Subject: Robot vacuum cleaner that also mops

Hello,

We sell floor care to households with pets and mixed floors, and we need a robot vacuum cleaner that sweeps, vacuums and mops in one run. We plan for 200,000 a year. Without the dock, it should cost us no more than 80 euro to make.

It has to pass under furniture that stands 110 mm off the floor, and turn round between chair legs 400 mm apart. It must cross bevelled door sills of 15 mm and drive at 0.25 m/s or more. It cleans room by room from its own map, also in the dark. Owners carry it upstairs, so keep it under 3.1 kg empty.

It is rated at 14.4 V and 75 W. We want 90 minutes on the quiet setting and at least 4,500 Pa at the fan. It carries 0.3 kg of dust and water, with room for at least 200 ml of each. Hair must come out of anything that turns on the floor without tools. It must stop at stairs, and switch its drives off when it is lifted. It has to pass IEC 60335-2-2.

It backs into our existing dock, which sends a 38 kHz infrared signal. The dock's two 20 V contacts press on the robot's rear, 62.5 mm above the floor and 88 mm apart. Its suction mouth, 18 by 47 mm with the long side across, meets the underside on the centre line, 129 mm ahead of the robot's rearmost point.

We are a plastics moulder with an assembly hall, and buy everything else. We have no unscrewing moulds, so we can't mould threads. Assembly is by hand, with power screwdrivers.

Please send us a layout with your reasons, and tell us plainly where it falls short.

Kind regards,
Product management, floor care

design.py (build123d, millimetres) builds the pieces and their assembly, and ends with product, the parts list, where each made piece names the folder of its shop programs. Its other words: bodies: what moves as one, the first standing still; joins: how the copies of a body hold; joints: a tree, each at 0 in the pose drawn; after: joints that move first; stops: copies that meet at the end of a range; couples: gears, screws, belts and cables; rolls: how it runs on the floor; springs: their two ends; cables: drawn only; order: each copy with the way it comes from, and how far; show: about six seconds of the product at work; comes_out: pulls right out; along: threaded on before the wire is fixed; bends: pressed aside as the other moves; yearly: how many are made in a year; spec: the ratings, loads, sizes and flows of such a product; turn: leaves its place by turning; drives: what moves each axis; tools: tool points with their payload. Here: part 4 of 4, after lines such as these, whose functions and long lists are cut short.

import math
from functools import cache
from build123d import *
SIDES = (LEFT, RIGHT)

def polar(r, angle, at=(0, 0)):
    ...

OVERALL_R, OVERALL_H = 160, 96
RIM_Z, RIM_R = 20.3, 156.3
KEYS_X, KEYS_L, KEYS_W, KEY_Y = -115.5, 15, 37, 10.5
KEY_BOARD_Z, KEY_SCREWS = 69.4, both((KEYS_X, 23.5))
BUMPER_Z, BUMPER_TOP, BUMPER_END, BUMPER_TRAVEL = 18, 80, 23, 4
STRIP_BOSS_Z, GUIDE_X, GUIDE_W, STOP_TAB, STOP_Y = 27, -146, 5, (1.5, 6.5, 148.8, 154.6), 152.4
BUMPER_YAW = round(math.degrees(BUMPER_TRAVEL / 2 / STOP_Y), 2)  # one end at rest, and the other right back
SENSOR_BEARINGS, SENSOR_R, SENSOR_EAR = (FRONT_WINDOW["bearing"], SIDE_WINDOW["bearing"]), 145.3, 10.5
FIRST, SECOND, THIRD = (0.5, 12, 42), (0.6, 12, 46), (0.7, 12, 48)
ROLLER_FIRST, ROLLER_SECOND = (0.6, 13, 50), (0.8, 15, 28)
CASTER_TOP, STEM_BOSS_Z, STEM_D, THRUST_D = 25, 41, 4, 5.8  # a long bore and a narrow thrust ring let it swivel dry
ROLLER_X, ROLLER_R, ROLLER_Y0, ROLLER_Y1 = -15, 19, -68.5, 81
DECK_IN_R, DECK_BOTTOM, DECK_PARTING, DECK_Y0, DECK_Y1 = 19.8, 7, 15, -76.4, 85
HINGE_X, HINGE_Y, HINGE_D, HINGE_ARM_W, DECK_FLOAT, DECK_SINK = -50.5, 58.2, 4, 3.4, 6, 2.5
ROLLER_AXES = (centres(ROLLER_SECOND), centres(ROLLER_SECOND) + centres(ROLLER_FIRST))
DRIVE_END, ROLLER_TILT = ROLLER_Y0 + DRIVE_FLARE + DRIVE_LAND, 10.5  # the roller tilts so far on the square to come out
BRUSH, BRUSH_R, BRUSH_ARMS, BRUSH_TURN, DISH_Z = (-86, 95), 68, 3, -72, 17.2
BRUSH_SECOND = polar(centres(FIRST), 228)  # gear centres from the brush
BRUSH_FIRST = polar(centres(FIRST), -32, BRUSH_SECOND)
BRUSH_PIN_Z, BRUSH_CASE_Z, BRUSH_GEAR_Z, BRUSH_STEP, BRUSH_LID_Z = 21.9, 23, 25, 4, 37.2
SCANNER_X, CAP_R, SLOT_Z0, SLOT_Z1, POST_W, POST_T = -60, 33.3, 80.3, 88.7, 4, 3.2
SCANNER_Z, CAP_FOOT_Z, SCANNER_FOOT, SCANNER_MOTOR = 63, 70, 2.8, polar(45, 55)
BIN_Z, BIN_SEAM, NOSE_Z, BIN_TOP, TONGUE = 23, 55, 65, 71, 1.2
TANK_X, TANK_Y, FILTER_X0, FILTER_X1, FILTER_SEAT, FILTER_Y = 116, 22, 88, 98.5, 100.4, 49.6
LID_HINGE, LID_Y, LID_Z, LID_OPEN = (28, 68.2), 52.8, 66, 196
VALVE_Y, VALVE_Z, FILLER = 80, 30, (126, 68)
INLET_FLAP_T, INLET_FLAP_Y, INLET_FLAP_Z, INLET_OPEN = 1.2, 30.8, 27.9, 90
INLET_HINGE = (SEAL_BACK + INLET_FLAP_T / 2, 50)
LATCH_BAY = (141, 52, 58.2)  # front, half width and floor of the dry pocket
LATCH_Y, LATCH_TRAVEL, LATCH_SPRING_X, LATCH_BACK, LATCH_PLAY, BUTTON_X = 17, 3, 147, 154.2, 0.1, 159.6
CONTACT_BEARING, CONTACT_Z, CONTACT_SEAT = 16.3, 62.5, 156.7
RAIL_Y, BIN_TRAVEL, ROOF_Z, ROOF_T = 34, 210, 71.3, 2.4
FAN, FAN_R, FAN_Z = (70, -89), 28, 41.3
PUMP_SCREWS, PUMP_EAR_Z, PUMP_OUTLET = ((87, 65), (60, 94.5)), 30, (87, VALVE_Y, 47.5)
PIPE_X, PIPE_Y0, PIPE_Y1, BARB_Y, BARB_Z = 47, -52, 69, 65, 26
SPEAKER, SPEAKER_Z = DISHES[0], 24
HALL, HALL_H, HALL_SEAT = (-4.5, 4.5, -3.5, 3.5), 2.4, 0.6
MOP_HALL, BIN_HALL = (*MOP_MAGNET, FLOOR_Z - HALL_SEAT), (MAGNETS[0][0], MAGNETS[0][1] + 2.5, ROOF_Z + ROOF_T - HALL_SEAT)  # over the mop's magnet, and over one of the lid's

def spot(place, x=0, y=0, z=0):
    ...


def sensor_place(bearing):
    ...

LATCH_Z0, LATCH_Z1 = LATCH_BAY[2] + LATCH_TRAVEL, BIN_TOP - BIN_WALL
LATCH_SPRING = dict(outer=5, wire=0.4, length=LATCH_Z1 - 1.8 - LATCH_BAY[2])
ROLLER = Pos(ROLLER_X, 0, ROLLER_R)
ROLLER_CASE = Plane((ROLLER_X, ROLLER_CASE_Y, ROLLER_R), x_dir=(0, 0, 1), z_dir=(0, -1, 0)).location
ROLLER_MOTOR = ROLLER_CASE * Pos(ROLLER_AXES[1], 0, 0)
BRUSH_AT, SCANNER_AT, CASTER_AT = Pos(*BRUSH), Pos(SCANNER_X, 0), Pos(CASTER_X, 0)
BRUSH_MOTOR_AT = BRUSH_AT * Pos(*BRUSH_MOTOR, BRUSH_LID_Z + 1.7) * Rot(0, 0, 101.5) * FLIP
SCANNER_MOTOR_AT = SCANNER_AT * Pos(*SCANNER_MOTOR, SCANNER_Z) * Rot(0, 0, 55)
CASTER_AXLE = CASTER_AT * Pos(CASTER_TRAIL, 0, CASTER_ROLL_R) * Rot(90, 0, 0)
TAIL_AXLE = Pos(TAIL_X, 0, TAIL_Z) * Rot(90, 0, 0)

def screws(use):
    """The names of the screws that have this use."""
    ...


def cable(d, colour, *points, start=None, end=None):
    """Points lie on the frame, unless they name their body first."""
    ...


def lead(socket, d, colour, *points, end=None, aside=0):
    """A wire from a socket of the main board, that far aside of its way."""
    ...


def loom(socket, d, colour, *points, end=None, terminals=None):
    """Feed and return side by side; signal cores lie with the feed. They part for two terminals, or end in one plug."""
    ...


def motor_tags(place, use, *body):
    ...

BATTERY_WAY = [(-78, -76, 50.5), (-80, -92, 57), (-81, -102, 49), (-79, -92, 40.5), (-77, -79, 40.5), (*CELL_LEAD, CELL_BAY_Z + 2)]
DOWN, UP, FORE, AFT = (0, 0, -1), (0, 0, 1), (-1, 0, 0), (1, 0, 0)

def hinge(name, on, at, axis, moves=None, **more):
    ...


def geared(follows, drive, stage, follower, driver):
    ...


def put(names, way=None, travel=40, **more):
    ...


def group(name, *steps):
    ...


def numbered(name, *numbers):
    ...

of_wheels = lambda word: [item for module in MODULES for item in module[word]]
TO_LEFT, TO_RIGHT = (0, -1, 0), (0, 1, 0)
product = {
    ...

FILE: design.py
    "joins": [
        *of_wheels("joins"),
        ["Front window-1", "Bumper-1", "weld"], ["Side window-1", "Bumper-1", "weld"], ["Water pipe-1", "Chassis-1", "weld"], ["Bin top-1", "Bin base-1", "weld"], ["Latch cover-1", "Bin top-1", "weld"],
        ["Speaker-1", "Chassis-1", "glue"], ["Battery pad-1", "Battery-1", "glue"], ["Duct gasket-1", "Fan duct-1", "glue"], ["Fan gasket-1", "Fan duct-1", "glue"], ["Exhaust foam-1", "Fan-1", "glue"],
        ["Lid gasket-1", "Bin lid-1", "glue"], ["Guard lip-1", "Roller guard-1", "glue"], ["Hook tape-1", "Mop plate-1", "glue"], *([tuft, "Brush hub-1", "glue"] for tuft in numbered("Bristle tuft", 1, 2, 3)),
        ["Scanner bearing inner-1", "Scanner base-1", "press"], ["Scanner bearing outer-1", "Scanner head-1", "press"], ["Scanner coil-1", "Scanner base-1", "glue"], ["Scanner pulley-1", "Scanner rotor-1", "press"],
        ["Caster stem-1", "Caster body-1", "press"], ["Caster axle-1", "Caster body-1", "press"], ["Tail axle-1", "Chassis-1", "press"],
        ["Hall sensor-1", "Chassis-1", "glue"], ["Hall sensor-2", "Bay roof-1", "glue"], ["Magnet-5", "Mop plate-1", "glue"], *([eye, "Top cover-1", "glue"] for eye in numbered("Rear receiver", 1, 2)),
        ["Gear pin-5", "Roller case-1", "press"], ["Bearing outer-3", "Roller case-1", "press"], ["Roller socket-1", "Bearing inner-3", "press"], ["Roller pinion-1", "Roller rotor-1", "press"],
        *([copy, "Roller core-1", "glue"] for copy in ("Roller plug-1", *numbered("Roller blade", 1, 2), *numbered("Bristle row", 1, 2))),
        ["Roller guard-1", "Roller deck-1", "snap"], ["Mop plate-1", "Chassis-1", "snap"], ["Brush hub-1", "Brush shaft-1", "snap"],
        *([pin, "Brush case-1", "press"] for pin in numbered("Brush pin", 1, 2)), ["Motor pinion-3", "Brush rotor-1", "press"],
        *([f"{piece}-{n}", into, "press"] for n in (1, 2) for piece, into in (("Lid pin", "Bin lid-1"), ("Spring pin", "Top cover-1"))),
        *([f"{piece}-{n}", into, "glue"] for n in (1, 2) for piece, into in (("Contact stud", "Latch cover-1"), ("Charging contact", "Bin top-1"), ("Magnet", "Bin top-1"))),
        *([magnet, "Bin lid-1", "glue"] for magnet in numbered("Magnet", 3, 4)),
        ["Filter-1", "Bin base-1", "rests"],  # its foam also wedges it between the ribs, and comes out with it
        ["Fill plug-1", "Bin top-1", "snap"], *([f"{piece}-1", "Bin base-1", "snap"] for piece in ("Throat seal", "Tank valve", "Emptying flap"))],
    "joints": [
        *of_wheels("joints"),
        {"name": "bumper", "type": "turn-slide", "on": "frame", "moves": "bumper", "at": [GUIDE_X, 0, RIM_Z + 1], "axis": list(AFT), "about": list(UP),
         "range": {"slide": [0, BUMPER_TRAVEL], "turn": [-BUMPER_YAW, BUMPER_YAW]}, "after": {"bumper.slide": BUMPER_TRAVEL / 2}},
        hinge("caster", "frame", spot(CASTER_AT, z=CASTER_TOP + 4), UP), hinge("caster roller", "caster", spot(CASTER_AXLE), TO_RIGHT), hinge("tail roller", "frame", spot(TAIL_AXLE), TO_RIGHT),
        # The deck rides on its brush; like the wheel arms, it meets its lower stop only over a hollow, or when the robot is lifted
        hinge("roller deck", "frame", (HINGE_X, 0, DECK_PARTING), TO_LEFT, range=[-DECK_SINK, DECK_FLOAT], holds_by="load", lifted=True), hinge("roller", "roller deck", spot(ROLLER), TO_LEFT),
        hinge("roller gear", "roller deck", spot(ROLLER_CASE, ROLLER_AXES[0], z=6), TO_LEFT), hinge("roller rotor", "roller deck", spot(ROLLER_MOTOR), TO_LEFT),
        hinge("side brush", "frame", (*BRUSH, BRUSH_CASE_Z), UP), hinge("brush second gear", "frame", spot(BRUSH_AT, *BRUSH_SECOND, 29), UP),
        hinge("brush first gear", "frame", spot(BRUSH_AT, *BRUSH_FIRST, 33), UP), hinge("brush rotor", "frame", spot(BRUSH_MOTOR_AT), UP),
        hinge("scanner", "frame", spot(SCANNER_AT, z=CAP_FOOT_Z), UP), hinge("scanner rotor", "frame", spot(SCANNER_MOTOR_AT), UP), hinge("fan", "frame", (*FAN, 60), UP),
        {"name": "bin", "type": "slide", "on": "frame", "moves": "bin", "at": [60, 0, BIN_Z], "axis": list(AFT), "range": [0, BIN_TRAVEL], "comes_out": True, "after": {"latch": LATCH_TRAVEL}},
        {"name": "latch", "type": "slide", "on": "bin", "moves": "latch", "at": [LATCH_SPRING_X, 0, LATCH_Z0], "axis": list(DOWN), "range": [0, LATCH_TRAVEL]},
        hinge("inlet flap", "bin", (INLET_HINGE[0], 0, INLET_HINGE[1]), TO_LEFT, range=[0, INLET_OPEN], holds_by="load"),
        hinge("lid", "bin", (LID_HINGE[0], 0, LID_HINGE[1]), TO_LEFT, range=[0, LID_OPEN], after={"latch": LATCH_TRAVEL, "bin": BIN_TRAVEL})],
    "stops": [
        *of_wheels("stops"), *({"joint": "bumper.slide", "at": a, "between": ["Bumper strip-1", "Chassis-1"]} for a in (0, BUMPER_TRAVEL)),
        {"joint": "roller deck", "at": -DECK_SINK, "between": ["Roller deck-1", "Chassis-1"]}, {"joint": "roller deck", "at": DECK_FLOAT, "between": ["Roller case-1", "Top cover-1"]},
        {"joint": "bin", "at": 0, "between": ["Bin base-1", "Chassis-1"]}, {"joint": "latch", "at": 0, "between": ["Bin latch-1", "Latch cover-1"]},
        {"joint": "latch", "at": LATCH_TRAVEL, "between": ["Bin latch-1", "Bin top-1"]},
        {"joint": "inlet flap", "at": 0, "between": ["Inlet flap-1", "Throat seal-1"]}, {"joint": "inlet flap", "at": INLET_OPEN, "between": ["Inlet flap-1", "Bin top-1"]},
        {"joint": "lid", "at": 0, "between": ["Bin lid-1", "Bin top-1"]}, {"joint": "lid", "at": LID_OPEN, "between": ["Bin lid-1", "Bin top-1"]}],
    "couples": [
        *of_wheels("couples"),
        geared("roller gear", "roller", ROLLER_SECOND, "Roller gear-1", "Roller socket-1"), geared("roller rotor", "roller gear", ROLLER_FIRST, "Roller pinion-1", "Roller gear-1"),
        geared("brush second gear", "side brush", FIRST, "Brush gear-1", "Brush shaft-1"), geared("brush first gear", "brush second gear", FIRST, "Brush gear-2", "Brush gear-1"),
        geared("brush rotor", "brush first gear", FIRST, "Motor pinion-3", "Brush gear-2"),
        {"follows": "scanner rotor", "drive": "scanner", "between": ["Scanner pulley-1", "Scanner head-1"], "belt": "Scanner belt-1"}],
    "springs": [
        *of_wheels("springs"), {"copy": "Latch spring-1", "from": ["bin", [LATCH_SPRING_X, 0, LATCH_BAY[2]]], "to": ["latch", [LATCH_SPRING_X, 0, LATCH_BAY[2] + LATCH_SPRING["length"]]]}],
    "bends": of_wheels("bends"),
    "drives": [
        *of_wheels("drives"),
        {"joint": "roller", "by": ["Roller motor-1", "Roller rotor-1"], "rated": 0.05, "peak": 0.15, "speed": 7500},
        {"joint": "side brush", "by": ["Brush motor-1", "Brush rotor-1"], "rated": 0.03, "peak": 0.1, "speed": 900},
        {"joint": "scanner", "by": ["Scanner motor-1", "Scanner rotor-1"], "rated": 0.003, "peak": 0.008, "speed": 1800},
        {"joint": "fan", "by": ["Fan-1", "Impeller-1"], "rated": 0.008, "peak": 0.012, "speed": 216000}],
    "tools": [{"on": "Bin base-1", "at": [90, 0, 45], "payload_kg": 0.3}],
    "rolls": {"along": list(FORE), "wheels": [["left wheel", "Tyre-1"], ["right wheel", "Tyre-2"], ["caster roller", "Caster roller-1"]]},
    # Rails, all on the main board:
    #   CELL 14.4 V (16.8 at most), from the battery through a 10 A plug and a 6 A fuse. Only the charger and the main switch hang on it: switched off, the robot draws under 0.1 mA.
    #   A BQ24650 charges it at 1 A to 16.8 V, by the pack's thermistor, from the dock's 20 V through the rear contacts, their studs, the spring pins and their tails ("charge").
    #   VBAT 14.4 V, 5.2 A rated and 6.7 A for a moment with every motor stalled, behind the main switch, which the start key or the dock closes and the processor holds or lets go.
    #   5 V, 1.2 A, from a step-down converter that VBAT or the dock feeds: mapping computer, speaker and, behind a switch of their own, the scanner's coil and motor ("scanner").
    #   3.3 V, 0.25 A, from a regulator: processor, gyroscope, encoders, sensors.
    # Loads: wheel motors on two DRV8871 bridges that limit them to 0.43 A (0.4 N m), with their Hall encoders ("left wheel", "right wheel"); roller motor, 2 A ("roller"), side brush motor, 0.4 A ("brush"),
    #   pump, 0.15 A ("pump") and scanner motor, 0.1 A, each on a low-side switch with a diode, the first two with a shunt; blower, 2.8 A, with its own driver, speed input and tacho ("fan").
    # Inputs: six cliff sensors, wall sensor, front and rear dock receivers, two bumper and two drop switches, Hall sensors for bin and mop, and the keys, each on the socket of its name.
    #   The two rear cliff sensors share the sockets of the side ones ("left cliff", "right cliff"), where a fourth core brings their signal.
    # The scanner's turning head takes its power from the coil across an air gap, and answers by light; the cable ends at the coil
    # There are no brakes and no stop button: the start key, a drop switch or a cliff signal makes the processor turn all drives off.
    #   At a cliff signal the bridges first drive the wheel motors against the motion, until the encoders show that they stand.
    "cables": [
        *of_wheels("cables"),
        *loom("battery", 2, "red plastic", *BATTERY_WAY, end=(0, 1, -0.9)), lead("battery", 1, "white plastic", *BATTERY_WAY, end=(0, 1, -0.9), aside=2.5),
        *loom("speaker", 1, "red plastic", (-100, -72, 45), (-91, -87, 39), (*SPEAKER, SPEAKER_Z + 6.5), end=(0.2, -0.2, -1)),
        *loom("brush", 1.2, "red plastic", (-90.5, 69.5, 53), (-89.5, 74, 63), terminals=motor_tags(BRUSH_MOTOR_AT, "brush"), end=(0.2, 1, -0.9)),
        *loom("wall", 1.2, "blue plastic", (-102.5, 74, 48), (-103, 93, 48), (-94, 104, 48), (-83, 106.5, 47.5), spot(sensor_place(SENSOR_BEARINGS[1]), 8, 0, 10.5), end=(0.15, 1, 0)),
        *loom("dock", 1.2, "blue plastic", (-125, -3.5, 47.3), spot(sensor_place(SENSOR_BEARINGS[0]), 8, 0, 10.5), end=FORE),
        *loom("keys", 1.2, "white plastic", (-124, 5, 50), (-131, -6, 53), (-129, -24, 55), (-126, -40, 58), (-127, -42, 67), (-131, -28, 71), (-133, -16, 70), (-132, -5, 68.5), (-124, 0, 67.5), (KEYS_X - 0.5, 0, KEY_BOARD_Z - 1), end=AFT),
        *loom("scanner", 1.3, "yellow plastic", (-42, -1, 53.8), (-49, -3, 60.5), (-68, -20, 60.5), (-86, -23, 60.5), (-95, -12, 60.5), (-85, -1, 60.5), (-69, 0, 60.5), (SCANNER_X, 0, SCANNER_Z + 1), end=(1, 0, 1)),
        *loom("scanner", 1, "red plastic", (-42, 2, 53.8), (-49, 5, 60.5), (-66, 14, 60.5), (-84, 20, 60.5), (-92, 32, 60.5), (-80, 46, 60.5), (-58, 52, 60.7), (-45, 55, 60), (-38, 57, 52), (-35, 52, 45.8), (-33, 45, 45),
              terminals=motor_tags(SCANNER_MOTOR_AT, "scanner"), end=(0, -1, 0.6)),
        *loom("bin", 1, "blue plastic", (-55, -69, 51), (-48, -67, 61), (-39, -54, 71), (-22, -43, 75), (0, BIN_HALL[1], 75.1), (20, BIN_HALL[1], 75.1), (60, BIN_HALL[1], 75.1), spot(Pos(*BIN_HALL), HALL[0], 0, 1.8), end=AFT),
        *loom("mop", 1, "blue plastic", (-53, 69, 48), (-38, 70, 48), (-10, 67, 50), (14, 64, 47), (28, 63.5, 42), (38, 68, 30), (44, 75, 20), (54, MOP_HALL[1], 15), spot(Pos(*MOP_HALL), HALL[0], 0, 1.8), end=AFT),
        *loom("roller", 1.4, "red plastic", (-36, -22, 50), ("roller deck", -24, -14, 55), terminals=motor_tags(ROLLER_MOTOR, "roller", "roller deck"), end=TO_LEFT),
        *loom("fan", 1.6, "yellow plastic", (-41, -42, 52), (-38, -62, 68), (-34, -90, 74), (0, -97, 74.6), (22, -95, 73), (40, -91, 69.3), (FAN[0] - 16, FAN[1], 69.5), end=AFT),
        *loom("pump", 1.2, "red plastic", (-42, 56, 47.5), (-30, 66, 51.5), (-10, 76, 52), (24, 84, 48), (42, 82, 35), (51, VALVE_Y, VALVE_Z + 3), end=AFT),
        cable(4.4, "white plastic", PUMP_OUTLET, (81, 77.8, 62), (67, 72.5, 68), (53, 67.2, 62), (47.2, BARB_Y, 47.5), (PIPE_X, BARB_Y, BARB_Z), start=UP, end=DOWN)],
    "order": [
        put("Chassis-1"), put("Water pipe-1", UP, 70), put(numbered("Cliff sensor", 1, 2, 3, 4, 5, 6), UP, 70), put(screws("cliffs"), UP), put("Speaker-1", UP, 60),
        put("Hall sensor-1", UP, 70), put("Tail roller-1", DOWN), put("Tail axle-1", TO_LEFT),
        *of_wheels("order"), put(screws("hoods"), UP), put(["Switch-3", "Switch lever-3"], UP), put(["Switch-4", "Switch lever-4"], UP), put(screws("drop switches"), UP), put(numbered("Wheel spring", 1, 2), UP),
        group("roller", put("Roller core-1"), put("Roller blade-1", AFT), put("Roller blade-2", FORE), put("Bristle row-1", UP), put("Bristle row-2", DOWN), put("Roller plug-1", TO_RIGHT), put("Idle cap-1", TO_RIGHT)),
        group("roller drive", put("Roller case-1"), put(["Bearing outer-3", "Bearing inner-3"], TO_LEFT), put(["Roller motor-1", "Roller rotor-1"], TO_RIGHT), put(screws("roller motor"), TO_LEFT),
              put("Roller pinion-1", TO_LEFT), put("Gear pin-5", TO_LEFT), put("Roller socket-1", TO_LEFT), put("Roller gear-1", TO_LEFT), put("Roller case cover-1", TO_LEFT), put(screws("roller cover"), TO_LEFT)),
        group("roller module", put("Roller deck-1"), put("@roller drive", TO_LEFT, 60), put(screws("roller case"), UP)),
        put("@roller module", UP, 90), put(numbered("Hinge cap", 1, 2), UP, 60), put(screws("hinges"), UP),
        group("brush motor", put("Brush case cover-1"), put(["Brush motor-1", "Brush rotor-1"], UP), put(screws("brush motor"), DOWN), put("Motor pinion-3", DOWN)),
        group("brush gears", put("Brush case-1"), put(numbered("Brush pin", 1, 2), UP), put("Brush shaft-1", UP), put("Brush gear-1", UP), put("Brush gear-2", UP)),
        put("@brush gears", UP, 70), put("@brush motor", UP), put(screws("brush case"), UP),
        group("duct", put("Fan duct-1"), put("Duct gasket-1", AFT), put("Fan gasket-1", UP)), put("@duct", UP, 60),
        group("fan", put(["Fan-1", "Impeller-1"]), put("Exhaust foam-1", TO_LEFT)), put("@fan", UP), put(screws("fan"), UP), put("Pump-1", UP, 60), put(screws("pump"), UP),
        group("caster", put("Caster body-1"), put("Caster stem-1", DOWN), put("Caster roller-1", DOWN), put("Caster axle-1", TO_LEFT)), put("@caster", DOWN), put("Stem clip-1", TO_LEFT, 8),
        put(numbered("Bumper spring", 1, 2), UP), put(screws("leaves"), UP), put(["Switch-1", "Switch lever-1"], UP), put(["Switch-2", "Switch lever-2"], UP), put(["Dock receiver-1", "Wall sensor-1"], UP),
        put(screws("bumper switches") + screws("sensors"), UP),
        put("Bay roof-1", UP), put("Hall sensor-2", UP), put("Main board-1", UP), put("Board shield-1", UP), put(screws("board"), UP),
        group("lid", put("Bin lid-1"), put("Lid gasket-1", DOWN), put(numbered("Magnet", 3, 4), DOWN)), group("latch cover", put("Latch cover-1"), put(numbered("Contact stud", 1, 2), UP)),
        group("bin", put("Bin base-1"), put(["Tank valve-1", "Throat seal-1"], FORE), put("Emptying flap-1", DOWN), put("Inlet flap-1", UP), put("Bin top-1", UP),
              *(put(f"Charging contact-{k + 1}", (*polar(1, s * CONTACT_BEARING), 0)) for k, s in enumerate(SIDES)),
              put("Latch spring-1", UP), put("Bin latch-1", UP), put("@latch cover", UP), put(["Fill plug-1", *numbered("Magnet", 1, 2)], UP), put(["Filter-1", "Filter gasket-1"], UP, 60),
              put("@lid", UP), put("Lid pin-1", TO_LEFT, 20), put("Lid pin-2", TO_RIGHT, 20)),
        put("@bin", AFT, BIN_TRAVEL),
        group("scanner", put("Scanner base-1"), put(["Scanner bearing outer-1", "Scanner bearing inner-1"], UP), put("Scanner coil-1", UP), put(["Scanner motor-1", "Scanner rotor-1"], DOWN),
              put(screws("scanner motor"), UP), put("Scanner pulley-1", UP), put(["Scanner head-1", "Scanner lens-1", "Scanner laser-1"], UP),
              put("Scanner belt-1", in_place="wound")),  # it is stretched by an eighth over head and pulley, and drawn so
        group("top", put("Top cover-1"), put(numbered("Spring pin", 1, 2), DOWN), put(numbered("Rear receiver", 1, 2), DOWN), put("Button pad-1", DOWN), put("Button board-1", DOWN), put(screws("keys"), DOWN),
              put("Turret cap-1", DOWN, 60), put("@scanner", DOWN, 60), put(screws("scanner"), DOWN)),
        put("@top", UP, 80), put(screws("towers"), DOWN, 70),
        group("bumper", put("Bumper-1"), put("Front window-1", AFT), put("Side window-1", TO_LEFT)), put("@bumper", UP, 90), put("Bumper strip-1", DOWN), put(screws("strip"), DOWN),
        group("battery", put("Battery-1"), put("Battery pad-1", UP)), put("@battery", DOWN), put("Battery cover-1", DOWN), put(screws("battery"), DOWN),
        put("@roller", turn={"at": spot(ROLLER, y=DRIVE_END - 2.5), "axis": FORE, "angle": ROLLER_TILT}, path=[(0, *polar(9.5, -ROLLER_TILT)), (0, 0, -50)]),
        group("guard", put("Roller guard-1"), put("Guard lip-1", DOWN)), put("@guard", DOWN),
        group("side brush", put("Brush hub-1"), put(numbered("Bristle tuft", 1, 2, 3), DOWN)), put("Felt seal-1", DOWN), put("@side brush", DOWN),
        group("mop", put("Mop plate-1"), put("Magnet-5", UP), put(["Hook tape-1", "Mop pad-1"], DOWN)), put("@mop", DOWN)],
    "show": [
        {"move": {"roll": 260, "scanner": 1440, "side brush": 1080, "roller": 2880, "fan": 7200, "inlet flap": INLET_OPEN}, "seconds": 2.4, "steady": True},
        {"move": {"roll": 280, "bumper.slide": BUMPER_TRAVEL, "roller deck": DECK_FLOAT, "scanner": 1800, "side brush": 1320, "roller": 3600, "fan": 9000}, "seconds": 0.5, "steady": True},
        {"move": {"roll": 160, "bumper.slide": 0, "roller deck": 0, "caster": 180, "scanner": 2520, "side brush": 1800, "roller": 5040, "fan": 12600}, "seconds": 1.2, "steady": True},
        {"move": {"latch": LATCH_TRAVEL, "inlet flap": 0}, "seconds": 0.3}, {"move": {"bin": BIN_TRAVEL}, "seconds": 1}, {"move": {"lid": LID_OPEN}, "seconds": 0.8}],
    "spec": {"size": [2 * OVERALL_R, None, OVERALL_H], "grams": 2750, "volts": 14.4, "watts": 75,
             "flows": [{"of": "air", "in": [ROLLER_X + 20, 0, 35], "out": [FILTER_X0 - 6, 0, 45], "open": {"inlet flap": INLET_OPEN}, "bore": 8},  # up to the filter, and on from it
                       {"of": "air", "in": [FILTER_X1 + 6, 0, 45], "out": [*FAN, FAN_Z - 6], "bore": 8}]},
}
